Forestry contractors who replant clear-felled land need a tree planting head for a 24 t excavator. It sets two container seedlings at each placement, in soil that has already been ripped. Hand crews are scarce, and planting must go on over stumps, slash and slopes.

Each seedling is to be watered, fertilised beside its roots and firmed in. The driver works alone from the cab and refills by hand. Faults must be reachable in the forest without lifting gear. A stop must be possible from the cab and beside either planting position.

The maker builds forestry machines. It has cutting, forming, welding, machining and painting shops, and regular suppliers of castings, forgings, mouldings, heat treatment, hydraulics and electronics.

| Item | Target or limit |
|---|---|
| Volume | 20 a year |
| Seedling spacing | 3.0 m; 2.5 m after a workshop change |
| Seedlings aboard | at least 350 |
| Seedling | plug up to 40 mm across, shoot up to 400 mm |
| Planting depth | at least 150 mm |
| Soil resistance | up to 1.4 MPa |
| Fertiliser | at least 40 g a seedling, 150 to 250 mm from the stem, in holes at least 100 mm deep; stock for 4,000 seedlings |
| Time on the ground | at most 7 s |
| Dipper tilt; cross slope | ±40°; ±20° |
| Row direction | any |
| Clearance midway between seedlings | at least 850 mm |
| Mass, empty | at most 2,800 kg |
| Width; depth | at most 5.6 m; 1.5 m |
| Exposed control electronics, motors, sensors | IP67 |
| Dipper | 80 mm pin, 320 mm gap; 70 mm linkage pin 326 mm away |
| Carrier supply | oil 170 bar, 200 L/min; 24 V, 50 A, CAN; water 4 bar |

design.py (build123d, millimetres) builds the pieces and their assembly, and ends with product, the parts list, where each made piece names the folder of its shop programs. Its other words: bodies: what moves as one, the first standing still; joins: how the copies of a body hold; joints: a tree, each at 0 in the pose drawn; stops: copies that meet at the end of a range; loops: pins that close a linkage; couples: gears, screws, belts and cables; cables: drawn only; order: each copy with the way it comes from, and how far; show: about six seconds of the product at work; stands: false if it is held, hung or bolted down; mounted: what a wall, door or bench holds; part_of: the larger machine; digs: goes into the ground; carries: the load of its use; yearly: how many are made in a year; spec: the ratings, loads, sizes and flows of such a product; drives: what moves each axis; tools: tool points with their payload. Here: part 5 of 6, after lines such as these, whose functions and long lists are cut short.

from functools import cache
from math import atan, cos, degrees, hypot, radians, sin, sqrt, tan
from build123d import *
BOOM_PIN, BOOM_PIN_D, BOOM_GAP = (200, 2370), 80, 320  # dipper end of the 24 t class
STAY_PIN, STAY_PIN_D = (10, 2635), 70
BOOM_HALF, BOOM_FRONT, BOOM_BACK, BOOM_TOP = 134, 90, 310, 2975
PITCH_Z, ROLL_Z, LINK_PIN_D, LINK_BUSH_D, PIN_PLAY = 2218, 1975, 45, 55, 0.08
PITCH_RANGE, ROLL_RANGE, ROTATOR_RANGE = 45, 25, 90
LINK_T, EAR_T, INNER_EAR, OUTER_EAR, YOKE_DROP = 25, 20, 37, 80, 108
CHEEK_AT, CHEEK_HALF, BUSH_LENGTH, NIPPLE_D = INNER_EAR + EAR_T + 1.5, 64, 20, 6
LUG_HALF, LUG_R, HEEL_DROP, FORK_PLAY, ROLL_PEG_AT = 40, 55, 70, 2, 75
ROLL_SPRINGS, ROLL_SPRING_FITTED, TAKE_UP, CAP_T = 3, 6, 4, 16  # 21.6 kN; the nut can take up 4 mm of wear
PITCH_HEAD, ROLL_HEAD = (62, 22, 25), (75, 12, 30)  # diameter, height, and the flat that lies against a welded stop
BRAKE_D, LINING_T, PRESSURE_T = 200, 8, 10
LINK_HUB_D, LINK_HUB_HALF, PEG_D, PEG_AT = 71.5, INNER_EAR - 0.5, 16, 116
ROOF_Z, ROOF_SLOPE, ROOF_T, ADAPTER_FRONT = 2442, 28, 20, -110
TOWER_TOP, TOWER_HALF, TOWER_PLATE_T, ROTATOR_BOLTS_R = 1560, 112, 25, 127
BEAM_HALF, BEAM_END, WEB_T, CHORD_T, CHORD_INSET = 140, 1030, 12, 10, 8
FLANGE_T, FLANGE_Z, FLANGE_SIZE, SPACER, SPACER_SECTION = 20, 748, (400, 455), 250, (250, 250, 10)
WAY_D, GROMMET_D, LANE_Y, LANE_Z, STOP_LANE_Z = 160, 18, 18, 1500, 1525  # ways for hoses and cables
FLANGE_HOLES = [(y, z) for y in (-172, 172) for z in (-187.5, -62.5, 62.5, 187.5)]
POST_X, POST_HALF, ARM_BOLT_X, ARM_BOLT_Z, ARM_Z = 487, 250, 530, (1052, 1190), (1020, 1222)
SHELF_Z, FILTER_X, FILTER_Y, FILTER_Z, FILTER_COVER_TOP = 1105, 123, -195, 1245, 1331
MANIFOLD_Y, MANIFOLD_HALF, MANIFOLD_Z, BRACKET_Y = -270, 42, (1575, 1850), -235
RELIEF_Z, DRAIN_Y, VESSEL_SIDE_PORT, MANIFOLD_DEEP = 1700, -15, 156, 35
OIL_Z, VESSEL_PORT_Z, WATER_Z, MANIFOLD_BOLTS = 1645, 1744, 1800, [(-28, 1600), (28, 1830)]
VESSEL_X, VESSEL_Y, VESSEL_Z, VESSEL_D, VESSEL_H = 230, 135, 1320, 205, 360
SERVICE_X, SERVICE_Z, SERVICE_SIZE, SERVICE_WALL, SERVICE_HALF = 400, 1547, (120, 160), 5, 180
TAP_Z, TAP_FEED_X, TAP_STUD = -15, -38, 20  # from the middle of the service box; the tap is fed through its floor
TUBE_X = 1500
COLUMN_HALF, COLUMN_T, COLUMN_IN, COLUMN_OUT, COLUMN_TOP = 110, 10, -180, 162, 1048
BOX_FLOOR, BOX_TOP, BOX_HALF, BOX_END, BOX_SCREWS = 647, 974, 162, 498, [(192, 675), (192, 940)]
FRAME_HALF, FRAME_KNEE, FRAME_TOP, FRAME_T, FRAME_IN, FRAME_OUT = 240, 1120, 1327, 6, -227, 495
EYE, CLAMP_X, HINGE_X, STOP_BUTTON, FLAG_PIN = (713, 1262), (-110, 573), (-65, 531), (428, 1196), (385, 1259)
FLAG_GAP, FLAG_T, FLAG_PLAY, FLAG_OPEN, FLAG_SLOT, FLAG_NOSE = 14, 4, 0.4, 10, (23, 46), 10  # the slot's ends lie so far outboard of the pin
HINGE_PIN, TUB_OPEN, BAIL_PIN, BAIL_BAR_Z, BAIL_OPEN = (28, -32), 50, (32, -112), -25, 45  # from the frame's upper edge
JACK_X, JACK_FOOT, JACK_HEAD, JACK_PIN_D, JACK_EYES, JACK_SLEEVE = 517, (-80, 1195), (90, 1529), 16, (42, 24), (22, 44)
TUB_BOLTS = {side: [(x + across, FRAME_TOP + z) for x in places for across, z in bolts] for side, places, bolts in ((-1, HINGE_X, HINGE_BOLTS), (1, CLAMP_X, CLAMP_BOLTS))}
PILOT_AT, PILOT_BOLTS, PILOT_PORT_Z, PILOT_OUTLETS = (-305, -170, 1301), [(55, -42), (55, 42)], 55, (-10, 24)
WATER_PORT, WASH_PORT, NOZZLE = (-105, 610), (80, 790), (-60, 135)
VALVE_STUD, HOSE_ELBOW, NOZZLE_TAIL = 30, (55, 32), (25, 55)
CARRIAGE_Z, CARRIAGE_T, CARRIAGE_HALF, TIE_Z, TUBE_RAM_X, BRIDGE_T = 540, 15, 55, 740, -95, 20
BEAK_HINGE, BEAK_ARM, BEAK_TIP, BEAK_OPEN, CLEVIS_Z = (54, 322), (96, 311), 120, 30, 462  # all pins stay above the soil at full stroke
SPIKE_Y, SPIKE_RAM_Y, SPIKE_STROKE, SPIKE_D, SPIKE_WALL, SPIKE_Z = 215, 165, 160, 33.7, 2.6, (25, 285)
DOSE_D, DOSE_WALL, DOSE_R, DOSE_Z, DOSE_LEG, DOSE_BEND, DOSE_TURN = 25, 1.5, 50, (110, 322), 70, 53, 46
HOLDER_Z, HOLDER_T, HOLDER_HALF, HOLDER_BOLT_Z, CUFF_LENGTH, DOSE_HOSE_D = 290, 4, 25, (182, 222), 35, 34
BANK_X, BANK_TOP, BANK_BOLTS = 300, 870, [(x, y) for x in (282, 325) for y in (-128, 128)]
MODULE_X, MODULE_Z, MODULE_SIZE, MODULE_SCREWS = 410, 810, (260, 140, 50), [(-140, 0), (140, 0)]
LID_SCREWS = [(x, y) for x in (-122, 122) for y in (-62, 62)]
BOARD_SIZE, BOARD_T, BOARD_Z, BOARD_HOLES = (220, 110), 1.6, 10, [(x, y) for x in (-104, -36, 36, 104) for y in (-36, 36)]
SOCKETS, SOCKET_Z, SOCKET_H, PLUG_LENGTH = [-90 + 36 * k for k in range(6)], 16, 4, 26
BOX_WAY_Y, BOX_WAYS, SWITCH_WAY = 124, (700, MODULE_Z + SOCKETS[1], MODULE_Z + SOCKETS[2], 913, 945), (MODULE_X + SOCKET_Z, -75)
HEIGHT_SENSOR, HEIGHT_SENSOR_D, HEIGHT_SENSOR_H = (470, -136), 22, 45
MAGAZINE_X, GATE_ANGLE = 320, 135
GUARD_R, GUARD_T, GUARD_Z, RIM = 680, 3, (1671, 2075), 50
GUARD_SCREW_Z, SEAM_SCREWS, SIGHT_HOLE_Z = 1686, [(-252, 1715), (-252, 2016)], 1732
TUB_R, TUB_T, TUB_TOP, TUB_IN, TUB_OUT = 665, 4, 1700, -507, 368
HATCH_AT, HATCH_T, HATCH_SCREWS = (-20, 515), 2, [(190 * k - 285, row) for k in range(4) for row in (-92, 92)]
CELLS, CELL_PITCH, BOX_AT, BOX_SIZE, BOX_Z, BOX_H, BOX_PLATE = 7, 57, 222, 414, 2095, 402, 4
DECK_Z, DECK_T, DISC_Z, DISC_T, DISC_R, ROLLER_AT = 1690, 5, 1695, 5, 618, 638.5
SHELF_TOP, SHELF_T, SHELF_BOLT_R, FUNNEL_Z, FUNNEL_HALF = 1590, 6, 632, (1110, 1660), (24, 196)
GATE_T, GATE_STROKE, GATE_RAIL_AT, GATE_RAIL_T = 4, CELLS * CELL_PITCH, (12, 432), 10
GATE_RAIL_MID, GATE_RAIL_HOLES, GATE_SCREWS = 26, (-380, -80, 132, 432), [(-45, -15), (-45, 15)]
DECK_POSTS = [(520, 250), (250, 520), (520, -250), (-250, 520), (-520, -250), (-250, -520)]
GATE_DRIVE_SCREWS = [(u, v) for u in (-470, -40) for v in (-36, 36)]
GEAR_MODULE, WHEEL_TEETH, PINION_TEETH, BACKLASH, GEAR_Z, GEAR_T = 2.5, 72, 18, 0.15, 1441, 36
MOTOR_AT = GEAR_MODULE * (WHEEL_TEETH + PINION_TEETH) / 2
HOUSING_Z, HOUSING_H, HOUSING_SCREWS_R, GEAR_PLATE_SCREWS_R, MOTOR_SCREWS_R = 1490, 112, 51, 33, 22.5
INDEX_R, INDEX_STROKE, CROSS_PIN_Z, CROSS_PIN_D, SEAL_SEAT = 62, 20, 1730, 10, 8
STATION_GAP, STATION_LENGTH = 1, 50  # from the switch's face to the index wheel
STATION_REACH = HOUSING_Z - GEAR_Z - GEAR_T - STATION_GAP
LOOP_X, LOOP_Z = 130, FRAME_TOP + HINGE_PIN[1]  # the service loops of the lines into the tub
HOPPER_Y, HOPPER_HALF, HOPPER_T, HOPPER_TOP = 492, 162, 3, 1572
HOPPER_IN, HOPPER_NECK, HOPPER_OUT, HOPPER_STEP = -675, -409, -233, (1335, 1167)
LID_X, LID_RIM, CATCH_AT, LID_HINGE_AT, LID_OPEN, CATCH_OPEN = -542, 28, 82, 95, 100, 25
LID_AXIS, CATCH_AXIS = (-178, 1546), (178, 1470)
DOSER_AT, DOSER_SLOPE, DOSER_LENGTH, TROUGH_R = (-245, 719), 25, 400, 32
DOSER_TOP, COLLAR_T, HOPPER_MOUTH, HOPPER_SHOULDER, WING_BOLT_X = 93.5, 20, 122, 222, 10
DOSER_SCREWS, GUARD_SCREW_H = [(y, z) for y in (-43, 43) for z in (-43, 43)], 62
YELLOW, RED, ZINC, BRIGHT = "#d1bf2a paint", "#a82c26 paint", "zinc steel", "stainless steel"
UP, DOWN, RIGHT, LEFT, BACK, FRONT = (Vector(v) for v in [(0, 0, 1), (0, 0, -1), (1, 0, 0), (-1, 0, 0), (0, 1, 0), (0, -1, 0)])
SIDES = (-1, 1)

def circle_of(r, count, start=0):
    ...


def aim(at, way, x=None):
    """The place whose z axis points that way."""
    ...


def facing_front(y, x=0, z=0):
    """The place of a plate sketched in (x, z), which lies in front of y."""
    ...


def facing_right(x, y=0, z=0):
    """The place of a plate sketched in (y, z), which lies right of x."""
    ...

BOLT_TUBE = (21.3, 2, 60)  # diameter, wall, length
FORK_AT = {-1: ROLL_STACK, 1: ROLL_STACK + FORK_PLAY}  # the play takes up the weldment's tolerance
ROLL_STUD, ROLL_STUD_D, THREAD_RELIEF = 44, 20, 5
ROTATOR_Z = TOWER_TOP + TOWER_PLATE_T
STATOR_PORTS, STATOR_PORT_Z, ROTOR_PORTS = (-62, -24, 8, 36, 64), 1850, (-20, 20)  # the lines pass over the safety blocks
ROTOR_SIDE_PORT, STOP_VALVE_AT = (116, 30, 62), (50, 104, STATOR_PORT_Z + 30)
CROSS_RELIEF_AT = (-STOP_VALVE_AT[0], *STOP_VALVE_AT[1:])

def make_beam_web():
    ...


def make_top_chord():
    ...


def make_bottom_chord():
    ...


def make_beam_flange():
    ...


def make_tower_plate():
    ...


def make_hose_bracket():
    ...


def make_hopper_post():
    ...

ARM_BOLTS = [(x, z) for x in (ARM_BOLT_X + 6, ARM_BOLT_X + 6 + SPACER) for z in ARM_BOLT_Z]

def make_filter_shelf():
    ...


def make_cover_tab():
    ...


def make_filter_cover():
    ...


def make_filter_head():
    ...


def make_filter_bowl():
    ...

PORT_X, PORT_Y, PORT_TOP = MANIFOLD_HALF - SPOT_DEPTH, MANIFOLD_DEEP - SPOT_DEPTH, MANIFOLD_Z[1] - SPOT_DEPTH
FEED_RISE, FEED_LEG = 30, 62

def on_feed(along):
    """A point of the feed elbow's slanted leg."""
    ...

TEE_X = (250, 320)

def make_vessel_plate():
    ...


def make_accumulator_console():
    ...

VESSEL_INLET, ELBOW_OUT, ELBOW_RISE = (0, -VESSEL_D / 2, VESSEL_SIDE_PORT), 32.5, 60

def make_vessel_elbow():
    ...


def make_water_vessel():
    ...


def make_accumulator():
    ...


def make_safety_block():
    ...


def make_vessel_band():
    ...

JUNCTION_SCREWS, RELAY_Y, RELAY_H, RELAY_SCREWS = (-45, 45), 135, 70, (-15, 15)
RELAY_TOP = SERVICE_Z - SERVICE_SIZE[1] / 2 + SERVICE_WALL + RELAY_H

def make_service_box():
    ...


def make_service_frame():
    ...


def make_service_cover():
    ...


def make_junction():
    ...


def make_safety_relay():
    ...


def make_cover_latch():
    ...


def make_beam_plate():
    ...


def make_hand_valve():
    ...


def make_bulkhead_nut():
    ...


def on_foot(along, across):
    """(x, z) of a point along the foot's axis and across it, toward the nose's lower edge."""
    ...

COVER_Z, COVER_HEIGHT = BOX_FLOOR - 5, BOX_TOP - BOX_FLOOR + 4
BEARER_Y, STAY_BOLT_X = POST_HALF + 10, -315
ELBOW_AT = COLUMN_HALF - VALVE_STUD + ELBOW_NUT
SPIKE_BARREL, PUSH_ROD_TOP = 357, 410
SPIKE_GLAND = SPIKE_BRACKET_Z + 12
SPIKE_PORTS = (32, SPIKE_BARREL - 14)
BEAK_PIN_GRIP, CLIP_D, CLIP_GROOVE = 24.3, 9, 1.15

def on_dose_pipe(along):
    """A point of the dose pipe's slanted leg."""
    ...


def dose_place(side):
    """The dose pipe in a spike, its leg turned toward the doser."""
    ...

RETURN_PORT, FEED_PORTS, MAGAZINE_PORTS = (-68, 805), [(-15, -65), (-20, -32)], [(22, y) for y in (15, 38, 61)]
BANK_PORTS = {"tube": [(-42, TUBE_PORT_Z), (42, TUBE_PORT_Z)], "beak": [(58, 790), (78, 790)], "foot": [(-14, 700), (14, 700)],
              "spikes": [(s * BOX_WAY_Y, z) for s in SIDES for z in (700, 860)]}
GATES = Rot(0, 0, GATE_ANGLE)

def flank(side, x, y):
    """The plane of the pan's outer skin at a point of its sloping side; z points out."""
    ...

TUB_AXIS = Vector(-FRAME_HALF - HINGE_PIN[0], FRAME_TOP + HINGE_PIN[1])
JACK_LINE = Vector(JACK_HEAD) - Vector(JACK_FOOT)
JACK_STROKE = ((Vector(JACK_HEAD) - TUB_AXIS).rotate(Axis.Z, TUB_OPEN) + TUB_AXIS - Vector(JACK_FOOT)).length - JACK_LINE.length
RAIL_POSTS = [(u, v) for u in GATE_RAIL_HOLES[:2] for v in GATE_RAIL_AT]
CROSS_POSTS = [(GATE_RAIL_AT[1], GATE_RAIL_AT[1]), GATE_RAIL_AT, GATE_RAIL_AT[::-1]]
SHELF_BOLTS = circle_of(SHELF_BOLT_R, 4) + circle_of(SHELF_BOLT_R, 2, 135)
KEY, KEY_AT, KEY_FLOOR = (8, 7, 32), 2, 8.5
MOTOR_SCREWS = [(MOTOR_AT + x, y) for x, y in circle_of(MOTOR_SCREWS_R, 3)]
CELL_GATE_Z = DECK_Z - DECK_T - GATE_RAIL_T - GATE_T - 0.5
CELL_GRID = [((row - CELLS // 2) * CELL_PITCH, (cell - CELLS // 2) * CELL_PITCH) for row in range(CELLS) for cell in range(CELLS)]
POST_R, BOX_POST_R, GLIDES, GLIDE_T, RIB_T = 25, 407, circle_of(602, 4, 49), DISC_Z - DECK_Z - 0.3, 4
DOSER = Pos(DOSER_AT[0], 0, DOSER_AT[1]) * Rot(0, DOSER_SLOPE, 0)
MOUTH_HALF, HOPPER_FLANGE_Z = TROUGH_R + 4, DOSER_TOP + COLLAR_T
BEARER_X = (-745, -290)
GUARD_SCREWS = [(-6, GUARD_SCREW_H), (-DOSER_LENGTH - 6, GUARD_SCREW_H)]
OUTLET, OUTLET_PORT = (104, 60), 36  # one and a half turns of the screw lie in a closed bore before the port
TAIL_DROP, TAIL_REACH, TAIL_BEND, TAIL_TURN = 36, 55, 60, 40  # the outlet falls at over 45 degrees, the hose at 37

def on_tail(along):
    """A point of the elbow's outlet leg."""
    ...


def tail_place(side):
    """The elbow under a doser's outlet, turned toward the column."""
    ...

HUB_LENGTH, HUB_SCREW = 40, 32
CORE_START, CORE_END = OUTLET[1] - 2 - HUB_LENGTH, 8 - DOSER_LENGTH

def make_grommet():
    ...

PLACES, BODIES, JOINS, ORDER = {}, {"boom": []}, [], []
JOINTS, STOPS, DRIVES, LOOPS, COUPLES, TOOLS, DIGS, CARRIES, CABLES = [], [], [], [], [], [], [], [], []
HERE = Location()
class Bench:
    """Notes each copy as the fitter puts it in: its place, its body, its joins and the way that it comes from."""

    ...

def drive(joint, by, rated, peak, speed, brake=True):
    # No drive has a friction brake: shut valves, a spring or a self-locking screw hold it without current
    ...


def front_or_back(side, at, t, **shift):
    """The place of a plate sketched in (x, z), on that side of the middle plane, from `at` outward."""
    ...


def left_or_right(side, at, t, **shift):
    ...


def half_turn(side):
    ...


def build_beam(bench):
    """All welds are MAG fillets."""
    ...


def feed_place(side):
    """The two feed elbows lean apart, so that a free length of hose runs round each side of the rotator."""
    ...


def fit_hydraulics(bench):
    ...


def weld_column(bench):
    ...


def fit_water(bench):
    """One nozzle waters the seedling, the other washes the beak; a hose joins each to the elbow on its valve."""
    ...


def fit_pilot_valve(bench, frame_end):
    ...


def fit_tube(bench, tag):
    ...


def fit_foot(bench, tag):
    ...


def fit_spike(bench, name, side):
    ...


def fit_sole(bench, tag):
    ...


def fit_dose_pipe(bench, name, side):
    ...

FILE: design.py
def fit_controls(bench, tag):
    bench.put("Valve bank", Pos(BANK_X, 0, BOX_FLOOR), FRONT, 350)
    bench.screws("Bolt M10x25", [(*p, BOX_FLOOR + 15) for p in BANK_BOLTS], UP)
    module, depth = bench.aside(aim((MODULE_X, 0, MODULE_Z), RIGHT, UP)), MODULE_SIZE[2]
    module.put("Module case")
    module.put("Control board", Pos(0, 0, BOARD_Z))
    module.screws("Cap screw M3x8", [(*p, BOARD_Z + BOARD_T) for p in BOARD_HOLES], UP)
    module.put("Module lid", Pos(0, 0, depth))
    module.screws("Cap screw M4x16", [(*p, depth + 4) for p in LID_SCREWS], UP)
    bench.fit(module, f"{tag} module", RIGHT, 150)
    bench.screws("Cap screw M6x10", [(MODULE_X + 3, y, MODULE_Z + z) for z, y in MODULE_SCREWS], RIGHT)
    for side in SIDES:
        bench.step([bench.lay("Plug", aim((MODULE_X + SOCKET_Z, side * (MODULE_SIZE[1] / 2 + SOCKET_H), MODULE_Z + z), BACK * side)) for z in SOCKETS], BACK * side, 20)
    bench.put("Height sensor", Pos(*HEIGHT_SENSOR, BOX_FLOOR), travel=20)
    cover = bench.aside()
    front = cover.put("Box cover", Pos(0, 0, COVER_Z))
    back = cover.put("Box cover", Pos(0, 0, COVER_Z + COVER_HEIGHT) * Rot(180, 0, 0), BACK, weld=front)
    cover.put("Cover handle", aim((BOX_END + 3, 0, 940), RIGHT, BACK), RIGHT, weld=[front, back])
    bench.fit(cover, f"{tag} cover", RIGHT, 400)
    for side in SIDES:
        bench.screws("Bolt M10x20", [(x, side * (BOX_HALF + 3), z) for x, z in BOX_SCREWS], BACK * side)
    bench.put("Stop button", aim((STOP_BUTTON[0], FRAME_HALF, STOP_BUTTON[1]), BACK, LEFT), BACK, 60)
    bench.put("Bulkhead nut", aim((STOP_BUTTON[0], FRAME_HALF - FRAME_T, STOP_BUTTON[1]), FRONT), FRONT, 60)


def build_carousel_drive(bench, tag):
    """The shelf with funnel, bearings, gears, motor and index pin. The gears run in adhesive grease, under the shelf."""
    carousel, pinion, lock = f"{tag} carousel", f"{tag} pinion", f"{tag} index pin"
    gates, turning, top = bench.at(GATES), bench.at(body=carousel), HOUSING_Z + HOUSING_H
    shelf = gates.put("Drive shelf", Pos(0, 0, SHELF_TOP - SHELF_T))
    for side in SIDES:
        for middle, half in ((0, 55), (JACK_X - MAGAZINE_X, JACK_EYES[1] / 2)):
            bench.put("Shelf rib", Pos(middle, 0, 0) * left_or_right(side, half, SHELF_T, z=SHELF_TOP - SHELF_T), DOWN, weld=shelf)
    housing = bench.put("Bearing housing", Pos(0, 0, HOUSING_Z), UP, 120)
    bench.screws("Cap screw M8x30", [(*p, top) for p in circle_of(HOUSING_SCREWS_R, 4, 45)], UP)
    bench.screws("Lock nut M8", [(*p, SHELF_TOP - SHELF_T) for p in circle_of(HOUSING_SCREWS_R, 4, 45)], DOWN, [(0, 0, -100)])
    outer = gates.put("Funnel outer", travel=500, weld=shelf)
    gates.put("Funnel inner", travel=500, weld=[shelf, outer])
    upper = bench.pair("Bearing outer", "Bearing inner", carousel, Pos(0, 0, top - 15), UP, 30)
    shaft = turning.put("Carousel shaft", Pos(0, 0, GEAR_Z + 1), travel=200, press=upper[1])
    bench.put("Shaft seal", Pos(0, 0, top), travel=180, press=housing)
    turning.put("Bearing sleeve", Pos(0, 0, HOUSING_Z + 15), DOWN, 150)
    lower = bench.pair("Bearing outer", "Bearing inner", carousel, Pos(0, 0, HOUSING_Z), DOWN, 60)
    JOINS.extend([[upper[0], housing, "press"], [lower[0], housing, "press"], [lower[1], shaft, "press"]])
    plate = bench.aside(Pos(0, 0, HOUSING_Z))
    plate.put("Gear plate", Pos(0, 0, -10))
    mesh = Pos(MOTOR_AT, 0, 0) * Rot(0, 0, 180 / PINION_TEETH)
    motor = plate.step([plate.lay("Carousel motor", Pos(MOTOR_AT, 0, 0)), plate.lay("Motor shaft", mesh, pinion)], UP, 50)
    plate.screws("Cap screw M6x12", [(*p, -4) for p in MOTOR_SCREWS], DOWN)
    pin = plate.pair("Index barrel", "Index pin", lock, Pos(0, -INDEX_R, 0), UP, 40)
    plate.put("Station switch", Pos(0, INDEX_R, 0), travel=20)
    bench.fit(plate, f"{tag} gear plate", DOWN, 150)
    bench.screws("Sunk screw M6x20", [(*p, HOUSING_Z - 10) for p in circle_of(GEAR_PLATE_SCREWS_R, 4, 45)], DOWN)
    turning.put("Wheel spacer", Pos(0, 0, GEAR_Z + GEAR_T), DOWN, 50)
    turning.put("Key", aim((KEY_FLOOR, 0, GEAR_Z + 1 + KEY_AT), RIGHT, BACK), RIGHT, 10)
    wheel = turning.put("Index wheel", Pos(0, 0, GEAR_Z), DOWN, 40)
    small = bench.put("Pinion", Pos(0, 0, GEAR_Z) * mesh, DOWN, 40, pinion)
    for x, body in ((0, carousel), (MOTOR_AT, pinion)):
        bench.put("End washer", Pos(x, 0, GEAR_Z - 4), DOWN, 20, body)
        bench.at(body=body).screws("Bolt M8x20", [(x, 0, GEAR_Z - 4)], DOWN)
    bench.joint(lock, "slide", bench.body, (0, -INDEX_R, HOUSING_Z), UP, (0, INDEX_STROKE), pin)
    bench.joint(carousel, "hinge", bench.body, (0, 0, HOUSING_Z + HOUSING_H / 2), UP, (0, 270), after={lock: INDEX_STROKE})
    bench.joint(pinion, "hinge", bench.body, (MOTOR_AT, 0, HOUSING_Z), UP)
    COUPLES.append({"follows": pinion, "drive": carousel, "ratio": -WHEEL_TEETH / PINION_TEETH, "between": [small, wheel]})
    drive(lock, pin, 1000, 3400, 100)  # 200 mm2 at 50 and 170 bar
    drive(carousel, motor, 170, 220, 45)  # 45 N m at 70 bar through 4 to 1, relieved at 90 bar
    return shaft


def fit_gates(bench, tag):
    """The cell gate lies under the row gate; each retreats under a neighbouring box.
    A row once opened is planted to its end: the gates return only under empty cells."""
    low = DECK_Z - DECK_T - 2 * GATE_RAIL_T
    bench.screws(f"Standoff M6x{low - SHELF_TOP}", [(*p, SHELF_TOP) for p in CROSS_POSTS + [p[::-1] for p in RAIL_POSTS]], UP)
    bench.screws(f"Standoff M6x{low + GATE_RAIL_T - SHELF_TOP}", [(*p, SHELF_TOP) for p in RAIL_POSTS], UP)
    lanes = [(f"{tag} cell gate", bench.at(Rot(0, 0, 90) * Pos(0, -BOX_AT, 0)), 0), (f"{tag} row gate", bench.at(Pos(0, BOX_AT, 0)), GATE_RAIL_T)]
    for name, lane, _ in lanes:
        axis = lane.pair("Gate drive", "Gate saddle", name, Pos(0, 0, SHELF_TOP), UP, 100)
        lane.screws("Cap screw M6x12", [(*p, SHELF_TOP + 6) for p in GATE_DRIVE_SCREWS], UP)
        lane.joint(name, "slide", bench.body, (-45, 0, SHELF_TOP + 40), LEFT, (0, GATE_STROKE), axis)
        drive(name, axis, 500, 900, 60)
    for name, lane, lift in lanes:
        across = BOX_AT - GATE_RAIL_AT[0]
        for side in SIDES:
            lane.put("Inner rail" if (side > 0) == (lift > 0) else "Outer rail", Pos(GATE_RAIL_MID, 0, low + lift) * half_turn(side) * Pos(0, -across, 0))
        lane.screws("Sunk screw M6x20", [(u, s * across, low + lift + GATE_RAIL_T) for u in GATE_RAIL_HOLES[:2] for s in SIDES], UP)
        if lift:
            lane.put("Gate packer", Pos(0, 0, CELL_GATE_Z), body=name)
        lane.put("Gate", Pos(0, 0, CELL_GATE_Z + lift), body=name)
        lane.at(body=name).screws(f"Sunk screw M4x{25 if lift else 16}", [(*p, CELL_GATE_Z + lift + GATE_T) for p in GATE_SCREWS], UP)
    bench.screws("Sunk screw M6x30", [(*p, DECK_Z - DECK_T) for p in CROSS_POSTS], UP)
    bench.screws(f"Standoff M6x{DECK_Z - DECK_T - SHELF_TOP}", [(*p, SHELF_TOP) for p in DECK_POSTS], UP)
    bench.put("Deck", Pos(0, 0, DECK_Z - DECK_T))
    bench.screws("Sunk screw M6x20", [(*p, DECK_Z) for p in DECK_POSTS], UP)
    bench.step([bench.lay("Guide roller", Pos(*p, DECK_Z)) for p in circle_of(ROLLER_AT, 4)], UP, 20)


def fit_flag(unit, name, pan):
    (x, z), face = FLAG_PIN, FRAME_HALF + FLAG_GAP + FLAG_T
    unit.put("Flag spacer", facing_front(FRAME_HALF + FLAG_GAP - FLAG_PLAY, x, z), BACK, 30)
    flag = unit.put("Lock flag", facing_front(face, x, z), [(FLAG_NOSE + 1, 0, 0), (0, 0, -26), (0, 100, 0)], body=name)
    unit.put("Flag pin", aim((x, face, z), BACK), BACK, 40)
    unit.put("Clip", aim((x, face - BEAK_PIN_GRIP, z), FRONT, LEFT), [(20, 0, 0), (0, -100, 0), (0, 0, 600)])
    unit.joint(name, "hinge", "beam", (x, face - FLAG_T / 2, z), BACK, (0, FLAG_OPEN), (flag, pan), holds_by="hand")

def fit_magazine(unit, tag, frame):
    """For service the tub tips on its hinges: both clamps and the safety catch are opened, and a crank winds the jack out."""
    name, jack, ram, flag = (f"{tag} {part}" for part in ("tub", "jack", "jack ram", "safety catch"))
    bails = [f"{tag} clamp {n}" for n in (1, 2)]
    unlocked = {**dict.fromkeys(bails, BAIL_OPEN), flag: FLAG_OPEN}
    tub = unit.aside(Pos(MAGAZINE_X, 0, 0), name)
    pan = tub.put("Tub pan")
    walls = {way: tub.put(wall, way=RIGHT * way, weld=pan) for way, wall in zip(SIDES, ("Tub inner wall", "Tub outer wall"))}
    for angle in range(0, 360, 45):
        face, wall = tub.at(Rot(0, 0, angle)), pan if angle % 180 == 90 else walls[-1 if 90 < angle < 270 else 1]
        face.put("Weld nut", facing_right(TUB_R + TUB_T, z=GUARD_SCREW_Z), RIGHT, weld=wall)
        if angle % 180:
            face.put("Shelf bracket", Pos(0, 0, SHELF_TOP - SHELF_T - 10), travel=150, weld=wall)
        if angle in (225, 315):
            face.put("Tub tab", facing_right(TUB_R + TUB_T, z=GUARD_Z[0]), RIGHT, weld=wall)
    for x in HINGE_X:
        place = Pos(x - MAGAZINE_X, -FRAME_HALF, FRAME_TOP) * half_turn(-1)
        tub.step([tub.lay("Tub hinge", place, "beam"), tub.lay("Tub hinge leaf", place, weld=pan)], DOWN, 100)
    for x, bail in zip(CLAMP_X, bails):
        place = Pos(x - MAGAZINE_X, FRAME_HALF, FRAME_TOP)
        base, bar, _, keeper = tub.step([tub.lay("Clamp", place, "beam"), tub.lay("Clamp bail", place, bail), tub.lay("Clamp catch", place, bail), tub.lay("Clamp keeper", place, weld=pan)], DOWN, 100)
        tub.at(place).joint(bail, "hinge", "beam", (0, *BAIL_PIN), LEFT, (0, BAIL_OPEN), holds_by=[bar, base])
        STOPS.extend([{"joint": bail, "at": 0, "between": [bar, keeper]}, {"joint": bail, "at": BAIL_OPEN, "between": [bar, base]}])
    for side in SIDES:
        hatch = tub.at(flank(side, *HATCH_AT).location)
        hatch.put("Tub hatch", travel=20)
        hatch.screws("Bolt M6x10", [(*p, HATCH_T) for p in HATCH_SCREWS], UP)
    unit.fit(tub, name, UP, 320)
    unit.screws("Bolt M10x25", [(x, -FRAME_HALF - 8, z) for x, z in TUB_BOLTS[-1]], FRONT)
    unit.screws("Bolt M10x20", [(x, FRAME_HALF + 6, z) for x, z in TUB_BOLTS[1]], BACK)
    fit_flag(unit, flag, pan)
    unit.joint(name, "hinge", "beam", (MAGAZINE_X, TUB_AXIS.X, TUB_AXIS.Y), RIGHT, (0, TUB_OPEN), after=unlocked)
    tipping, bench = JOINTS[-1], unit.at(Pos(MAGAZINE_X, 0, 0), name)
    gates, shelf = bench.at(GATES), bench.aside()
    shaft = build_carousel_drive(shelf, tag)
    eye, along, grip = JACK_X - MAGAZINE_X, Vector(0, JACK_LINE.X, JACK_LINE.Y).normalized(), JACK_EYES[1] / 2 + SHELF_T
    tipping["holds_by"] = strut = shelf.at(body=jack).pair("Jack", "Jack ram", ram, aim((eye, *JACK_FOOT), along, RIGHT), DOWN, 100)
    shelf.put("Jack sleeve", aim((FRAME_OUT - MAGAZINE_X, *JACK_FOOT), RIGHT), RIGHT, 50, "beam")
    shelf.screws("Bolt M16x60", [(eye + grip, *JACK_HEAD)], RIGHT)
    shelf.screws("Lock nut M16", [(eye - grip, *JACK_HEAD)], LEFT, [(0, 0, -500)])
    bench.fit(shelf, f"{tag} drive shelf", UP, 620)
    unit.screws("Bolt M16x70", [(FRAME_OUT + JACK_SLEEVE[1] + 8, *JACK_FOOT)], RIGHT)
    unit.joint(jack, "hinge", "beam", (JACK_X, *JACK_FOOT), RIGHT)
    unit.joint(ram, "slide", jack, (JACK_X, *JACK_HEAD), along, (0, round(JACK_STROKE, 2)), strut, after=unlocked, holds_by=strut)
    LOOPS.append({"between": [ram, name], "at": unit.point(JACK_X, *JACK_HEAD), "axis": unit.way(RIGHT)})
    STOPS.extend([{"joint": name, "at": 0, "between": [pan, frame]}, {"joint": name, "at": TUB_OPEN, "between": strut}])
    gates.screws("Bolt M10x16", [(*p, SHELF_TOP) for p in SHELF_BOLTS], UP)
    fit_gates(gates, tag)
    turning, floor = gates.at(body=f"{tag} carousel"), DISC_Z + DISC_T
    wheel = turning.aside()
    disc = wheel.put("Carousel disc", Pos(0, 0, DISC_Z))
    post = wheel.put("Carousel post", Pos(0, 0, floor) * Rot(0, 0, 45), weld=disc)
    for angle in range(0, 360, 90):
        quarter = wheel.at(Rot(0, 0, angle))
        outer = quarter.put("Box post", Pos(BOX_POST_R, 0, floor), weld=disc)
        quarter.put("Carousel rib", facing_front(RIB_T / 2, z=floor), travel=420, weld=[disc, post, outer])
    wheel.step([wheel.lay("Corner post", Pos(*p, floor), weld=disc) for p in circle_of(597, 4, 45)], UP, 100)
    wheel.step([wheel.lay("Glide", Pos(*p, DISC_Z)) for p in GLIDES], DOWN, 20)
    wheel.screws("Lock nut M8", [(*p, floor) for p in GLIDES], UP)
    turning.fit(wheel, f"{tag} carousel", UP, 100)
    turning.at(Rot(0, 0, 45)).put("Spring pin", facing_right(-POST_R, z=CROSS_PIN_Z), RIGHT, 60, press=[post, shaft])
    for angle in range(0, 360, 90):
        quarter = bench.at(Rot(0, 0, angle))
        quarter.put("Guard", way=FRONT, travel=150)
        quarter.screws("Bolt M10x12", [(0, -GUARD_R, GUARD_SCREW_Z)], FRONT)
        quarter.at(Rot(0, 0, 45)).screws("Bolt M10x12", [(0, -GUARD_R, GUARD_SCREW_Z)], FRONT)
    for angle in range(0, 360, 90):
        quarter = bench.at(Rot(0, 0, angle))
        quarter.screws("Bolt M10x20", [(x, -GUARD_R, z) for x, z in SEAM_SCREWS], FRONT)
        quarter.screws("Lock nut M10", [(x, 2 * GUARD_T - GUARD_R, z) for x, z in SEAM_SCREWS], BACK, [(0, 45, 0), (0, 0, 420)])
    for number, corner in enumerate(circle_of(BOX_AT * sqrt(2), 4, 45), 1):
        box = turning.aside(Pos(*corner, BOX_Z))
        top = box.put("Box top", Pos(0, 0, -BOX_PLATE))
        cells = box.step([box.lay("Cell", Pos(*p, -BOX_H), glue=top) for p in CELL_GRID], DOWN, 10)
        box.put("Box base", Pos(0, 0, floor - BOX_Z), DOWN, 15, glue=cells)
        turning.fit(box, f"{tag} box {number}", UP, 420)
    turning.put("Box clamp", Pos(0, 0, BOX_Z))
    turning.screws("Bolt M12x30", [(0, 0, BOX_Z + 5)], UP)
    TOOLS.append({"on": disc, "at": bench.point(0, 0, BOX_Z - BOX_H / 2), "payload_kg": 13})  # 196 seedlings


def fit_lid(bench, name, walls):
    lid = bench.put("Hopper lid", Pos(0, 0, HOPPER_TOP), body=f"{name} lid")
    for side in SIDES:
        place = Pos(side * LID_HINGE_AT, *LID_AXIS)
        hinge = bench.step([bench.lay("Lid hinge", place, weld=walls[0]), bench.lay("Lid hinge pin", place, f"{name} lid", weld=lid)], FRONT, 50)
    catches = [f"{name} catch {n}" for n in (1, 2)]
    for side, catch in zip(SIDES, catches):
        place = Pos(side * CATCH_AT, *CATCH_AXIS)
        base, lever, _ = bench.step([bench.lay("Catch base", place, weld=walls[1]), bench.lay("Catch lever", place, catch), bench.lay("Catch keeper", place, f"{name} lid", weld=lid)], BACK, 50)
        bench.joint(catch, "hinge", "beam", (side * CATCH_AT, *CATCH_AXIS), LEFT, (0, CATCH_OPEN), (lever, base), holds_by=[lever, base])
    bench.joint(f"{name} lid", "hinge", "beam", (0, *LID_AXIS), RIGHT, (0, LID_OPEN), after=dict.fromkeys(catches, CATCH_OPEN), holds_by=hinge)
    STOPS.extend([{"joint": f"{name} lid", "at": 0, "between": [lid, walls[1]]}, {"joint": f"{name} lid", "at": LID_OPEN, "between": [lid, hinge[0]]}])


def fit_hopper(unit, name, side):
    """The hopper's seams are TIG welds."""
    hopper = unit.aside(Pos(0, side * HOPPER_Y, 0))
    doser, auger = hopper.at(DOSER), f"{name} auger"
    front = hopper.put("Hopper front")
    ends = [hopper.put("Hopper inner wall", facing_right(HOPPER_IN - HOPPER_T), LEFT, weld=front), hopper.put("Hopper outer wall", way=RIGHT, weld=front)]
    back = hopper.put("Hopper back", way=BACK, weld=ends)
    walls = [front, back][::side]
    flange = doser.put("Hopper flange", Pos(0, 0, HOPPER_FLANGE_Z), DOWN, weld=walls + ends)
    for edge in SIDES:
        doser.put("Doser hook", front_or_back(edge, 52, 12), DOWN, weld=flange)
    hopper.put("Hopper bearer", aim((BEARER_X[0], side * (BEARER_Y - HOPPER_Y), sum(ARM_Z) / 2), RIGHT, BACK * side), FRONT * side, weld=walls[0])
    CARRIES.append({"on": [flange], "newtons": 550})  # 55 litres of granules
    fit_lid(hopper.at(Pos(LID_X, 0, 0) * half_turn(side)), name, walls)
    body = doser.aside()
    trough = body.put("Trough", facing_right(-DOSER_LENGTH))
    plates = [body.put("Doser head", facing_right(-12), RIGHT, weld=trough), body.put("Doser tail", facing_right(-DOSER_LENGTH - 12), LEFT, weld=trough)]
    body.put("Doser flange", Pos(0, 0, DOSER_TOP - 8), weld=[trough, *plates])
    body.put("Auger bush", facing_right(-DOSER_LENGTH), [(40, 0, 0), (0, 0, 150)], press=plates[1])
    body.put("Doser collar", Pos(0, 0, DOSER_TOP))
    doser.fit(body, f"{name} trough", [(25, 0, 0), (0, 0, -150)], 0)
    doser.screws("Bolt M10x110", [(WING_BOLT_X, 0, DOSER_TOP - 8)], DOWN)
    doser.put("Wing sleeve", Pos(WING_BOLT_X, 0, HOPPER_FLANGE_Z + 6))
    doser.screws("Wing nut M10", [(WING_BOLT_X, 0, HOPPER_FLANGE_Z + 61)], UP)
    doser.put("Outlet block", facing_right(0), RIGHT)
    doser.put("Hose tail", tail_place(side), DOWN, 30)
    screw, face = doser.aside(body=auger), facing_right(OUTLET[1])
    hub = screw.put("Auger hub", facing_right(CORE_START))
    core = screw.put("Auger core", facing_right(CORE_END), LEFT, 50, weld=hub)
    screw.put("Auger journal", aim((CORE_END, 0, 0), LEFT), LEFT, 50, weld=core)
    screw.put("Auger", aim((OUTLET[1] - 20, 0, 0), LEFT, BACK), LEFT, 480, weld=[hub, core])
    motor = screw.step([screw.lay("Doser gearhead", face, "beam"), screw.lay("Doser motor", face, "beam"), screw.lay("Doser shaft", face)], RIGHT, 50)
    screw.screws("Set screw M8x16", [(CORE_START + HUB_SCREW, 22, 0)], BACK)
    doser.fit(screw, auger, RIGHT, 480)
    doser.screws("Cap screw M6x80", [(OUTLET[1] + 6, y, z) for y, z in DOSER_SCREWS], RIGHT)
    doser.put("Doser guard", front_or_back(side, 65, 3), BACK * side)
    doser.screws("Bolt M6x16", [(x, side * 68, z) for x, z in GUARD_SCREWS], BACK * side)
    doser.joint(auger, "hinge", "beam", (OUTLET[1] + 20, 0, 0), RIGHT)
    drive(auger, motor[::2], 12, 25, 360, brake=False)
    beam = unit.at(Pos(-TUBE_X, 0, 0))
    beam.put("Hopper arm", front_or_back(side, POST_HALF, 10), BACK * side)
    for bolts, face, grip in ((ARM_BOLTS[:2], POST_HALF + 10, 18), (ARM_BOLTS[2:], BEARER_Y + 6, 16)):
        if grip == 16:
            unit.fit(hopper, name, BACK * side, 400)
        beam.screws("Bolt M16x40", [(x, side * face, z) for x, z in bolts], BACK * side)
        beam.screws("Lock nut M16", [(x, side * (face - grip), z) for x, z in bolts], FRONT * side, [(0, 0, 1100)] if grip == 16 else None)
    unit.screws("Bolt M16x40", [(STAY_BOLT_X, side * (BEARER_Y + 6), z) for z in ARM_BOLT_Z], BACK * side, [(50, 0, 0), (0, 0, -800)])
    unit.screws("Lock nut M16", [(STAY_BOLT_X, side * (BEARER_Y - 10), z) for z in ARM_BOLT_Z], FRONT * side, [(0, 0, -900)])


def fit_unit(half, tag):
    """A planting unit on its spacer; the left one is the right one turned half round."""
    unit = half.aside(Pos(TUBE_X, 0, 0))
    frame, frame_end = weld_column(unit)
    if tag == "right":
        fit_pilot_valve(unit.at(Pos(PILOT_AT)), frame_end)
    fit_water(unit)
    fit_tube(unit, tag)
    fit_foot(unit, tag)
    for side, end in zip(SIDES, ("hinge", "clamp")):
        fit_spike(unit, f"{tag} {end}-side spike", side)
    fit_sole(unit, tag)
    for side, end in zip(SIDES, ("hinge", "clamp")):
        fit_dose_pipe(unit, f"{tag} {end}-side dose pipe", side)
    fit_controls(unit, tag)
    fit_magazine(unit, tag, frame)
    start = BEAM_END + FLANGE_T
    spacer = half.aside(Pos(0, 0, FLANGE_Z))
    box = spacer.put("Spacer box", facing_right(start + FLANGE_T))
    spacer.put("Tapped flange", facing_right(start), LEFT, weld=box)
    spacer.put("Spacer flange", facing_right(start + SPACER - FLANGE_T), RIGHT, weld=box)
    half.fit(spacer, f"{tag} spacer", RIGHT, 100)
    half.step([half.lay("Bolt sleeve", facing_right(BEAM_END - 60, y, FLANGE_Z + z)) for y, z in FLANGE_HOLES], LEFT, 20)
    half.screws("Bolt M20x100", [(BEAM_END - 60, y, FLANGE_Z + z) for y, z in FLANGE_HOLES], LEFT)
    half.fit(unit, f"{tag} unit", RIGHT, 400)
    for side in SIDES:
        half.screws("Bolt M20x40", [(start + SPACER - FLANGE_T, y, FLANGE_Z + z) for y, z in FLANGE_HOLES if y * side > 0], LEFT, [(0, side * 600, 0)])
    for side, end in zip(SIDES, ("hinge", "clamp")):
        fit_hopper(half.at(Pos(TUBE_X, 0, 0)), f"{tag} {end}-side hopper", side)


def fit_suspension(bench):
    """The head hangs plumb from two crossed pins, which are locked to their forks and run in greased bushes; disc springs press the linings that damp its swing."""
    rotator = bench.pair("Rotator rotor", "Rotator stator", "rotator case", HERE, UP, 400)
    for rear, way in ((False, (0, 0, 450)), (True, (0, 300, 0))):
        bench.screws("Bolt M16x45", [(x, y, ROTATOR_Z + 20) for x, y in circle_of(ROTATOR_BOLTS_R, 6) if (y > 1) == rear], UP, [way])
    case = bench.at(body="rotator case")
    for side in SIDES:
        case.put("Link bush", aim((0, side * (LUG_HALF - BUSH_LENGTH), ROLL_Z), BACK * side, LEFT), BACK * side, 30, press=rotator[1])
    case.put("Grease nipple", aim((LUG_R, 0, ROLL_Z), RIGHT), RIGHT, 20)
    case.put("Stop valve", Pos(STOP_VALVE_AT), travel=20)
    case.put("Cross relief", Pos(CROSS_RELIEF_AT), travel=20)
    link, forks, front, rear = bench.aside(body="link"), [], -FORK_AT[-1] - LINK_T, FORK_AT[1] + LINK_T
    yoke = link.put("Link yoke", Pos(0, 0, PITCH_Z - YOKE_DROP - LINK_T))
    for side in SIDES:
        forks.append(link.put("Link fork", front_or_back(side, FORK_AT[side], LINK_T, z=ROLL_Z), DOWN, weld=yoke))
        link.put("Torque peg", aim((-ROLL_PEG_AT, side * FORK_AT[side], ROLL_Z), FRONT * side), LEFT, weld=forks[-1])
    link.put("Pin stop", aim((0, rear, ROLL_Z + ROLL_HEAD[2]), BACK, UP), BACK, weld=forks[1])
    eye = link.put("Link eye", facing_right(-LINK_T / 2, z=PITCH_Z), weld=yoke)
    link.put("Link hub", facing_right(0, z=PITCH_Z), RIGHT, 60, weld=eye)
    cheeks = {s: link.put("Link cheek", left_or_right(s, CHEEK_AT, BUSH_LENGTH, z=PITCH_Z), weld=yoke) for s in SIDES}
    for side, cheek in cheeks.items():
        link.put("Link bush", left_or_right(side, CHEEK_AT, BUSH_LENGTH, z=PITCH_Z), RIGHT * side, 40, press=cheek)
        link.put("Grease nipple", aim((side * (CHEEK_AT + BUSH_LENGTH / 2), -CHEEK_HALF, PITCH_Z), FRONT), FRONT, 20)
    link.put("Link bush", facing_front(-FORK_AT[-1], z=ROLL_Z), FRONT, 40, press=forks[0])
    bench.fit(link, "link", UP, 200)
    link, boom = bench.at(body="link"), bench.at(body="boom")
    for side in SIDES:  # the discs slide in without load; the nut brings the preload afterwards
        shoe = link.aside()
        disc = shoe.put("Roll disc", aim((0, side * (LUG_HALF + LINING_T), ROLL_Z), BACK * side, LEFT))
        shoe.put("Roll lining", aim((0, side * LUG_HALF, ROLL_Z), BACK * side), FRONT * side, 20, glue=disc)
        link.fit(shoe, disc + " with lining", RIGHT, 220)
    link.put("Roll pin", aim((0, rear + TAKE_UP, ROLL_Z), BACK, UP), BACK, 250)
    over_stud, cap = [(0, -70, 0), (400, 0, 0)], front - ROLL_SPRINGS * ROLL_SPRING_FITTED
    for k in range(ROLL_SPRINGS):  # in series, rim to rim
        link.put("Roll spring", aim((0, front - (k + k % 2) * ROLL_SPRING_FITTED, ROLL_Z), BACK if k % 2 else FRONT), over_stud)
    link.put("Spring cap", aim((0, cap, ROLL_Z), FRONT), over_stud)
    link.screws(f"Lock nut M{ROLL_STUD_D}", [(0, cap - CAP_T, ROLL_Z)], FRONT, over_stud)
    for side in SIDES:  # each goes down between hub and cheek, and onto the hub
        for piece, at, on, joins in (("Friction disc", 0, link, {"glue": eye}), ("Pressure disc", LINING_T, boom, {}), ("Pitch spring", LINING_T + PRESSURE_T, boom, {})):
            at += LINK_T / 2
            on.put(piece, aim((side * at, 0, PITCH_Z), RIGHT * side, UP), [(side * (LINK_HUB_HALF + 6 - at), 0, 0), (0, 0, 300)], **joins)
    adapter, inner, ears = boom.aside(), [], []
    stay = adapter.put("Adapter stay", facing_right(-12.5))
    for side in SIDES:
        out, slope = RIGHT * side, Vector(side * cos(radians(ROOF_SLOPE)), 0, -sin(radians(ROOF_SLOPE)))
        roof = adapter.put("Adapter roof", aim((side * 12.5, 0, ROOF_Z), slope.cross(BACK), slope) * Pos(0, 0, min(side, 0) * ROOF_T), out, weld=stay)
        inner.append(adapter.put("Inner ear", left_or_right(side, INNER_EAR, EAR_T, z=PITCH_Z), DOWN, weld=roof))
        adapter.put("Torque peg", aim((side * INNER_EAR, 0, PITCH_Z + PEG_AT), -out), DOWN, 200, weld=inner[-1])
        ears.append(adapter.put("Outer ear", left_or_right(side, OUTER_EAR, EAR_T, z=PITCH_Z), DOWN, weld=roof))
        cheek = adapter.put("Adapter cheek", left_or_right(side, BOOM_GAP / 2, 25), out, weld=roof)
        adapter.put("Buffer plate", half_turn(side) * facing_front(side * (ADAPTER_FRONT + 6) + 6), out, weld=cheek)
        adapter.put("Pin collar", aim((side * (BOOM_GAP / 2 + 25), *BOOM_PIN), out, BACK), out, weld=cheek)
    adapter.put("Ear tie", facing_front(-135, z=2385), FRONT, weld=inner)
    reach = OUTER_EAR + EAR_T
    adapter.put("Pin stop", facing_right(reach, PITCH_HEAD[2], PITCH_Z), DOWN, weld=ears[1])
    bench.fit(adapter, "adapter", UP, 250)
    boom.put("Pitch pin", facing_right(reach, z=PITCH_Z), RIGHT, 220)
    boom.put("Pin washer", facing_right(-reach - 12, z=PITCH_Z), LEFT)
    boom.screws("Bolt M16x40", [(-reach - 12, 0, PITCH_Z)], LEFT)
    end = boom.aside()
    boss_tube = end.put("Boom boss", facing_right(0, *BOOM_PIN))
    sides = [end.put("Boom side", left_or_right(s, BOOM_HALF - 12, 12, y=BOOM_PIN[0], z=BOOM_PIN[1]), RIGHT * s, weld=boss_tube) for s in SIDES]
    faces = [end.put("Boom face", facing_front(y), way, weld=sides) for y, way in ((BOOM_FRONT + 12, FRONT), (BOOM_BACK, BACK))]
    end.put("Boom cap", Pos(0, 0, BOOM_TOP), weld=sides + faces)
    for side, last in zip(SIDES, sides):
        for piece, at, t in (("Stay lug", BOOM_HALF, 25), ("Stay ring", BOOM_HALF + 25, 20), ("Stay eye", BOOM_HALF + 45, 25)):
            last = end.put(piece, left_or_right(side, at, t, y=STAY_PIN[0], z=STAY_PIN[1]), RIGHT * side, weld=last)
    end.put("Supply coupling", Pos(0, BOOM_BACK, 2650), BACK, weld=faces[1])
    bench.fit(end, "boom end", BACK, 500)
    boom.put("Boom pin", facing_right(BOOM_GAP / 2 + 90, *BOOM_PIN), RIGHT, 540)
    boom.put("Stay pin", facing_right(BOOM_HALF + 70, *STAY_PIN), RIGHT, 460)
    boom.put("Bolt tube", Pos(-232, BOOM_PIN[0], BOOM_PIN[1] + 48))
    for size, length, x, (y, z), half, lift in ((16, 180, -232, BOOM_PIN, 48, BOLT_TUBE[2]), (12, 90, -216, STAY_PIN, STAY_PIN_D / 2, 0)):
        boom.screws(f"Bolt M{size}x{length}", [(x, y, z + half + lift)], UP)
        boom.screws(f"Lock nut M{size}", [(x, y, z - half)], DOWN, [(-200, 0, 0)])
    bench.joint("link", "hinge", "boom", (0, 0, PITCH_Z), RIGHT, (-PITCH_RANGE, PITCH_RANGE), (yoke, ears[0]), holds_by="load")
    bench.joint("rotator case", "hinge", "link", (0, 0, ROLL_Z), BACK, (-ROLL_RANGE, ROLL_RANGE), (forks[0], rotator[1]), holds_by="load")
    bench.joint("beam", "hinge", "rotator case", (0, 0, 1720), UP, (-ROTATOR_RANGE, ROTATOR_RANGE))
    drive("beam", rotator[::-1], 2200, 2500, 30)
    return boss_tube


def copies(piece, shape):
    return [place * shape for place in PLACES[piece]]


head = Bench("beam")
build_beam(head)
fit_hydraulics(head)
UNITS = {"left": -1, "right": 1}
for unit_name, unit_side in UNITS.items():
    fit_unit(head.at(half_turn(unit_side)), unit_name)
MOUNTED = fit_suspension(head)


def both(joint, value):
    return {f"{tag} {joint}": value for tag in UNITS}


# ---------------------------------------------------------------- hoses and cables
def pipe_suspension(bench):
    """Pressure, return, two rotator lines, the 24 V and CAN cable and the stop valve's lead hang behind the link."""
    for x, d in zip(STATOR_PORTS, (30, 34, 16, 16, 15)):
        bench.hose(d, (x, BOOM_BACK + 42, 2605, "boom"), (x, BOOM_BACK + 42, 2470, "boom"), (x, 700, 2150, "link"), (x, 560, STATOR_PORT_Z, "rotator case"), (x, 125, STATOR_PORT_Z, "rotator case"), bend=5)
    x, y, z = STOP_VALVE_AT
    bench.hose(5, (x, BOOM_BACK + 42, 2650, "boom"), (x, BOOM_BACK + 42, 2470, "boom"), (x, 700, 2150, "link"), (x, 560, z + 35, "rotator case"), (x, y + 17, z + 35, "rotator case"), bend=15)


def pipe_centre(bench, side):
    def at(x, *yz):
        return (side * x, *yz)
    y, port = MANIFOLD_Y, ROTOR_PORTS[1]
    (port_x, port_front, port_back), feed = ROTOR_SIDE_PORT, (feed_place(side) * Pos(on_feed(FEED_LEG))).position
    bench.hose(22, tuple(feed), at(port_x, feed.Y + port_x - abs(feed.X), OIL_Z), at(port_x, port_front, OIL_Z))
    bench.hose(22, at(PORT_X + 88, y, 1543), at(PORT_X + 88, y, 1492), at(36, -210, 1437), at(36, -210, 1386), bend=3.3)
    # each safety block relieves and dumps into the return; its valve hangs on the safety relay
    block_z, way = VESSEL_Z + VESSEL_H + 54, SERVICE_X + TAP_FEED_X
    bench.hose(10, at(VESSEL_X - 50, VESSEL_Y, block_z), at(port_x + 2, VESSEL_Y, block_z), at(port_x + 2, VESSEL_Y, OIL_Z), at(port_x + 2, port_back, OIL_Z))
    bench.hose(5, at(VESSEL_X + 50, VESSEL_Y, block_z), at(way, VESSEL_Y, block_z), at(way, 0, 1690), at(way, 0, 1570), *(at(SERVICE_X - 15, side * RELAY_Y, z) for z in (1570, RELAY_TOP)))
    bench.hose(14, at(VESSEL_X + 55, VESSEL_Y, 1772), at(350, VESSEL_Y, 1772), at(350, 258, 1715), at(port, 258, OIL_Z), at(port, 125, OIL_Z))
    elbow = at(VESSEL_X, -VESSEL_Y - VESSEL_D / 2 - ELBOW_OUT, VESSEL_Z + VESSEL_SIDE_PORT + ELBOW_RISE)
    # the hand valves are taps on the water side; their hoses rise close beside the vessels
    riser, tap_z = SERVICE_X + TAP_FEED_X, SERVICE_Z + TAP_Z
    tap_end = [at(riser, 0, 1400), at(riser, 0, tap_z), at(SERVICE_X + SERVICE_SIZE[0] / 2 - TAP_STUD, 0, tap_z)]
    if side < 0:
        bench.hose(18, at(VESSEL_X, y, 1642), elbow)
        bench.hose(12, at(VESSEL_X + 20, -VESSEL_Y, VESSEL_Z - 11), at(330, -VESSEL_Y, VESSEL_Z - 11), *tap_end, bend=3.1)
    else:
        bench.hose(18, at(TEE_X[0], y, 1642), at(TEE_X[0], y, 1625), (*elbow[:2], elbow[2] + 17), elbow)
        bench.hose(12, at(TEE_X[1], y, 1642), at(TEE_X[1], y, 1400), at(350, -VESSEL_Y, 1400), *tap_end, bend=3.1)
    # water and pressure run over the beam and cross to the unit's hinge side
    dip, onward = at(670, -45, 1065), at(900, -side * 120, 1005)
    run = (Vector(onward) - Vector(dip)).normalized()
    bench.hose(44, *(tuple(Vector(dip) + run * along) for along in (60, 144)), finish=BRIGHT)  # the hose's coupling
    bench.hose(32, at(PORT_X + 54, y, WATER_Z), at(170, y, WATER_Z), at(370, -225, 1748), at(555, -130, 1580), at(592, -70, 1410), at(525, -50, 1210), dip, onward,
               at(TUBE_X - 260, -side * 145, 1005), at(TUBE_X + WATER_PORT[0], -side * 145, 1005), at(TUBE_X + WATER_PORT[0], -side * 145, 795), bend=4)
    # the pressure and pilot hoses go on from the filter to the valve banks
    (feed_x, feed_y), (pilot_x, pilot_y) = ((TUBE_X + BANK_X + x, side * y) for x, y in FEED_PORTS)
    bench.hose(26, at(270, FILTER_Y, 1268), at(608, FILTER_Y, 1268), at(828, feed_y, 1100), at(1100, feed_y, 1010), at(feed_x, feed_y, 1010), at(feed_x, feed_y, BANK_TOP + 20))
    if side > 0:
        x, y, z = Vector(PILOT_AT) + (TUBE_X, 0, PILOT_PORT_Z)
        bench.hose(16, (337, FILTER_Y, 1303), (700, FILTER_Y, 1303), (1000, y, z), (x - 95, y, z))
        near, far = (x + outlet for outlet in PILOT_OUTLETS)
        bench.hose(12, (near, y + 55, z), (near, pilot_y, z), (near, pilot_y, 1010), (pilot_x, pilot_y, 1010), (pilot_x, pilot_y, BANK_TOP + 20))
        # the left unit's pilot line runs through the beam
        y_far, turn = -pilot_y, TUBE_X - 140
        bench.hose(12, (far, y + 55, z), (far, y_far, z), (far, y_far, 1000), (turn, y_far, 1000), (turn, y_far, 720), (830, y_far, 720), (0, y_far, 1080),
                   (-830, y_far, 720), (-turn, y_far, 720), (-turn, y_far, 1010), (-pilot_x, y_far, 1010), (-pilot_x, y_far, BANK_TOP + 20))


def service_loop(tag, start, back_to, *onward):
    """Each line to the tub lies in a U beside the hinges; its upper leg tips with the tub."""
    _, lane, z = start
    return [start, (LOOP_X, lane, z), *((*p, f"{tag} tub") for p in ((LOOP_X, lane, LOOP_Z), (back_to, lane, LOOP_Z), *onward))]


def pipe_unit(bench, tag):
    face, top, (y, z) = BANK_X - 54, BANK_TOP + 20, RETURN_PORT
    bench.hose(28, (22 - TUBE_X, 0, ROTATOR_Z), (22 - TUBE_X, 0, 1200), (830 - TUBE_X, -40, 788), (-165, -40, 788), (-80, y, z), (face - 6, y, z))
    for y, z in BANK_PORTS["tube"]:
        bench.hose(14, (face, y, z), (TUBE_RAM_X + 16, y, z))
    for (y, z), end in zip(BANK_PORTS["beak"], (-8, 8)):
        tube = f"{tag} tube"
        bench.hose(10, (face, y, z), (145, y, z), (145, y, 1030), (BEAK_ARM[0], end, 1030, tube), (BEAK_ARM[0], end, 687, tube))
    (x0, z0), (x1, z1) = on_foot(72, -160), on_foot(72, -29)
    for y, z in BANK_PORTS["foot"]:
        bench.hose(10, (face, y, z), (205, y, z), (205, y, 615), (x0, y, 615), (x0, y, z0), (x1, y, z1))
    ports = ((MOTOR_AT + 12, -45, 66), (MOTOR_AT - 12, -45, 66), (0, -INDEX_R - 30, 16))
    for (x, y), (end_x, end_y, end_z), z, lane in zip(MAGAZINE_PORTS, ports, (1115, 1135, 1155), (-170, -155, -140)):
        x, end_x, end_z = BANK_X + x, MAGAZINE_X + end_x, HOUSING_Z + end_z
        bench.hose(10, (x, y, top), (x, y, z), *service_loop(tag, (x, lane, z), end_x, (end_x, lane, end_z), (end_x, end_y, end_z)))
    (reach, rise), tail_x, tail_z = HOSE_ELBOW, COLUMN_IN + 10 + NOZZLE_TAIL[0], NOZZLE[1] + NOZZLE_TAIL[1]
    (x, z), y = WATER_PORT, ELBOW_AT - rise
    bench.hose(16, (x, -y, z - reach), (x, -y, 480), (tail_x, NOZZLE[0], 380), (tail_x, NOZZLE[0], tail_z))
    x, z = WASH_PORT
    bench.hose(16, (x - reach, y, z), (tail_x, -NOZZLE[0], z), (tail_x, -NOZZLE[0], tail_z))
    for side in SIDES:
        y, ram_y, (low, high) = side * BOX_WAY_Y, side * SPIKE_RAM_Y, (SPIKE_GLAND + z for z in SPIKE_PORTS)
        bench.hose(10, (face, y, 700), (120, y, 700), (105, ram_y, low), (46, ram_y, low))
        bench.hose(10, (face, y, 860), (226, y, 860), (190, y, high), (142, y, high), (112, ram_y, high), (46, ram_y, high))
        tail = [(Pos(0, side * HOPPER_Y, 0) * DOSER * tail_place(side) * Pos(on_tail(TAIL_REACH + along))).position for along in (0, 40)]
        mouth = (dose_place(side) * Pos(on_dose_pipe(DOSE_LEG))).position
        bench.hose(DOSE_HOSE_D, *map(tuple, tail), tuple(mouth), bend=6, finish="#8a8a8a rubber")

def wire_unit(bench, tag):
    """Each lead starts on its terminal of the control board and ends in a keyed socket; the cable on its plug goes on. Two sensors may share a plug."""
    x = MODULE_X + SOCKET_Z

    def cable(d, side, socket, lane, *onward, shift=0):
        z = MODULE_Z + SOCKETS[socket]
        bench.hose(d, (x + shift, side * BOARD_SIZE[1] / 2, z), (x + shift, side * lane, z), *(c if len(c) > 2 else (*c, z) for c in onward), bend=3.1)
    box, tube = SERVICE_X - TUBE_X, f"{tag} tube"
    bench.hose(10, (-TUBE_X + 15, 35, ROTATOR_Z), (-TUBE_X + 15, 35, LANE_Z), (80 - TUBE_X, LANE_Y, LANE_Z), (box, LANE_Y, LANE_Z), (box, LANE_Y, 1582))
    bench.hose(10, (box + 15, 90, 1600), (box + 15, RELAY_Y, 1600), (box + 15, RELAY_Y, RELAY_TOP))
    cable(10, -1, 3, 148, (235, -148), (195, -86), (-110, -86, 838), (-160, -25, 815), (830 - TUBE_X, -22, 816), (55 - TUBE_X, -LANE_Y, 1230), (55 - TUBE_X, -LANE_Y, LANE_Z), (box, -LANE_Y, LANE_Z), (box, -LANE_Y, 1582))
    # the stop button is wired straight to the safety relay
    stop_x, stop_z = STOP_BUTTON
    bench.hose(7, (stop_x, FRAME_HALF - 45, stop_z), (stop_x, 0, stop_z), (stop_x, 0, 990), (240, 0, 990), (215, 42, 895), (-122, 42, 895), (-122, 10, 800), (830 - TUBE_X, 10, 812), (50 - TUBE_X, 10, 1225),
               (50 - TUBE_X, 10, STOP_LANE_Z), (85 - TUBE_X, LANE_Y, STOP_LANE_Z), (box + TAP_FEED_X, LANE_Y, STOP_LANE_Z), (box - 15, 70, STOP_LANE_Z), (box - 15, RELAY_Y - 30, STOP_LANE_Z))
    switch_x, switch_z = on_foot(75, 0)
    cable(5, -1, 0, 118, (x - 3, -118, 666), (*SWITCH_WAY, 666), (*SWITCH_WAY, 590), (switch_x, SWITCH_WAY[1], switch_z), (switch_x, -21, switch_z), shift=-3)
    cable(5, -1, 0, -HEIGHT_SENSOR[1], HEIGHT_SENSOR, (*HEIGHT_SENSOR, BOX_FLOOR + HEIGHT_SENSOR_H), shift=3)
    cable(6, -1, 1, 146, (245, -146), (205, -BOX_WAY_Y), (-45, -BOX_WAY_Y), (-45, -183, 650), (WATER_PORT[0] + 17, -183, 650))
    cable(5, 1, 3, 130, (380, 130, 880), (335, 100, 905), (235, 22, 905), (225, 22, 770), (134, 22, 770), (134, 22, 1000), (BEAK_ARM[0], 22, 1000, tube), (BEAK_ARM[0], 22, 630, tube), shift=-3)
    cable(5, 1, 3, 148, (380, 148, 905), (335, 87, 925), (TUBE_RAM_X, 87, 925), (TUBE_RAM_X, 21, 925), shift=3)
    cable(8, 1, 0, 140, (BANK_X + 68, 140, 706), (BANK_X + 68, 105, 706))
    cable(5, 1, 1, 146, (BANK_X, 146), (BANK_X, 112))
    station = [(272, -120, 1560), (272, INDEX_R, 1560), (MAGAZINE_X, INDEX_R, 1560), (MAGAZINE_X, INDEX_R, HOUSING_Z - STATION_REACH + STATION_LENGTH)]
    index = [(290, -111, 1550), (MAGAZINE_X - 8, -INDEX_R - 14, 1550)]
    for shift, ends in ((3, station), (-3, index)):
        riser = 400 + 2 * shift
        cable(5, 1, 4, 136, (x + shift, 136, 975), (riser, 20, 1005), (riser, 20, 1175), *service_loop(tag, (riser, ends[0][1], 1175), ends[0][0], *ends), shift=shift)
    for side in SIDES:
        motor = [(Pos(0, side * HOPPER_Y, 0) * DOSER * Pos(OUTLET[1] + along, 0, 0)).position for along in (290, 226)]
        cable(7, side, 2, 146, (245, side * 146), (205, side * BOX_WAY_Y), (125, side * BOX_WAY_Y), (110, side * 260, 740), *map(tuple, motor))
        gate = [(Pos(MAGAZINE_X, 0, 0) * GATES * Pos(*(u, v)[::-side], z)).position for u, v, z in ((-320, 100, 1480), (-320, 100, 1620), (-500, 120, 1620), (-500, BOX_AT - 25, 1620))]
        start = (455, -98, 1205) if side > 0 else (380, -85, 1190)
        cable(7, side, 5, 122, (x, side * 122, 950), (455, side * 55, 1000), (455, side * 55, start[2]), *service_loop(tag, start, 470 + 6 * side, (470 + 6 * side, start[1], 1390), *map(tuple, gate)))
        way_z, cap = BOX_WAYS[-1], SPIKE_GLAND + SPIKE_BARREL
        to_wall = [(482, -130), (482, 150), (482, 150, way_z), (245, 150, way_z)] if side > 0 else [(380, -130, way_z)]
        cable(5, -1, 4, 130, *to_wall, (205, side * BOX_WAY_Y, way_z), (50, side * BOX_WAY_Y, way_z), (0, side * SPIKE_RAM_Y, cap + 35), (0, side * SPIKE_RAM_Y, cap), shift=3 * side)


pipe_suspension(head)
for unit_name, unit_side in UNITS.items():
    unit_bench = head.at(half_turn(unit_side) * Pos(TUBE_X, 0, 0))
    pipe_centre(head, unit_side)
    pipe_unit(unit_bench, unit_name)
    wire_unit(unit_bench, unit_name)


if __name__ == "__main__":
    assembly = Compound(children=[
        *copies("Beam web", make_beam_web()),  # Beam web
        *copies("Bottom chord", make_bottom_chord()),  # Bottom chord
        *copies("Top chord", make_top_chord()),  # Top chord
        *copies("Tower plate", make_tower_plate()),  # Tower plate
        *copies("Hose bracket", make_hose_bracket()),  # Hose bracket
        *copies("Filter shelf", make_filter_shelf()),  # Filter shelf
        *copies("Cover tab", make_cover_tab()),  # Cover tab
        *copies("Beam plate", make_beam_plate()),  # Beam plate
        *copies("Beam flange", make_beam_flange()),  # Beam flange
        *copies("Hopper post", make_hopper_post()),  # Hopper post
        *copies("Vessel plate", make_vessel_plate()),  # Vessel plate
        *copies("Accumulator console", make_accumulator_console()),  # Accumulator console
        *copies("Service box", make_service_box()),  # Service box
        *copies("Service frame", make_service_frame()),  # Service frame
        *copies("Grommet", make_grommet()),  # Grommet
        *copies("Filter head", make_filter_head()),  # Filter head
        *copies("Filter bowl", make_filter_bowl()),  # Filter bowl
        *copies("Filter cover", make_filter_cover()),  # Filter cover
        *copies("Vessel band", make_vessel_band()),  # Vessel band
        *copies("Water vessel", make_water_vessel()),  # Water vessel
        *copies("Vessel elbow", make_vessel_elbow()),  # Vessel elbow
        *copies("Accumulator", make_accumulator()),  # Accumulator
        *copies("Safety block", make_safety_block()),  # Safety block
        *copies("Junction", make_junction()),  # Junction
        *copies("Hand valve", make_hand_valve()),  # Hand valve
        *copies("Bulkhead nut", make_bulkhead_nut()),  # Bulkhead nut
        *copies("Safety relay", make_safety_relay()),  # Safety relay
        *copies("Service cover", make_service_cover()),  # Service cover
        *copies("Cover latch", make_cover_latch()),  # Cover latch
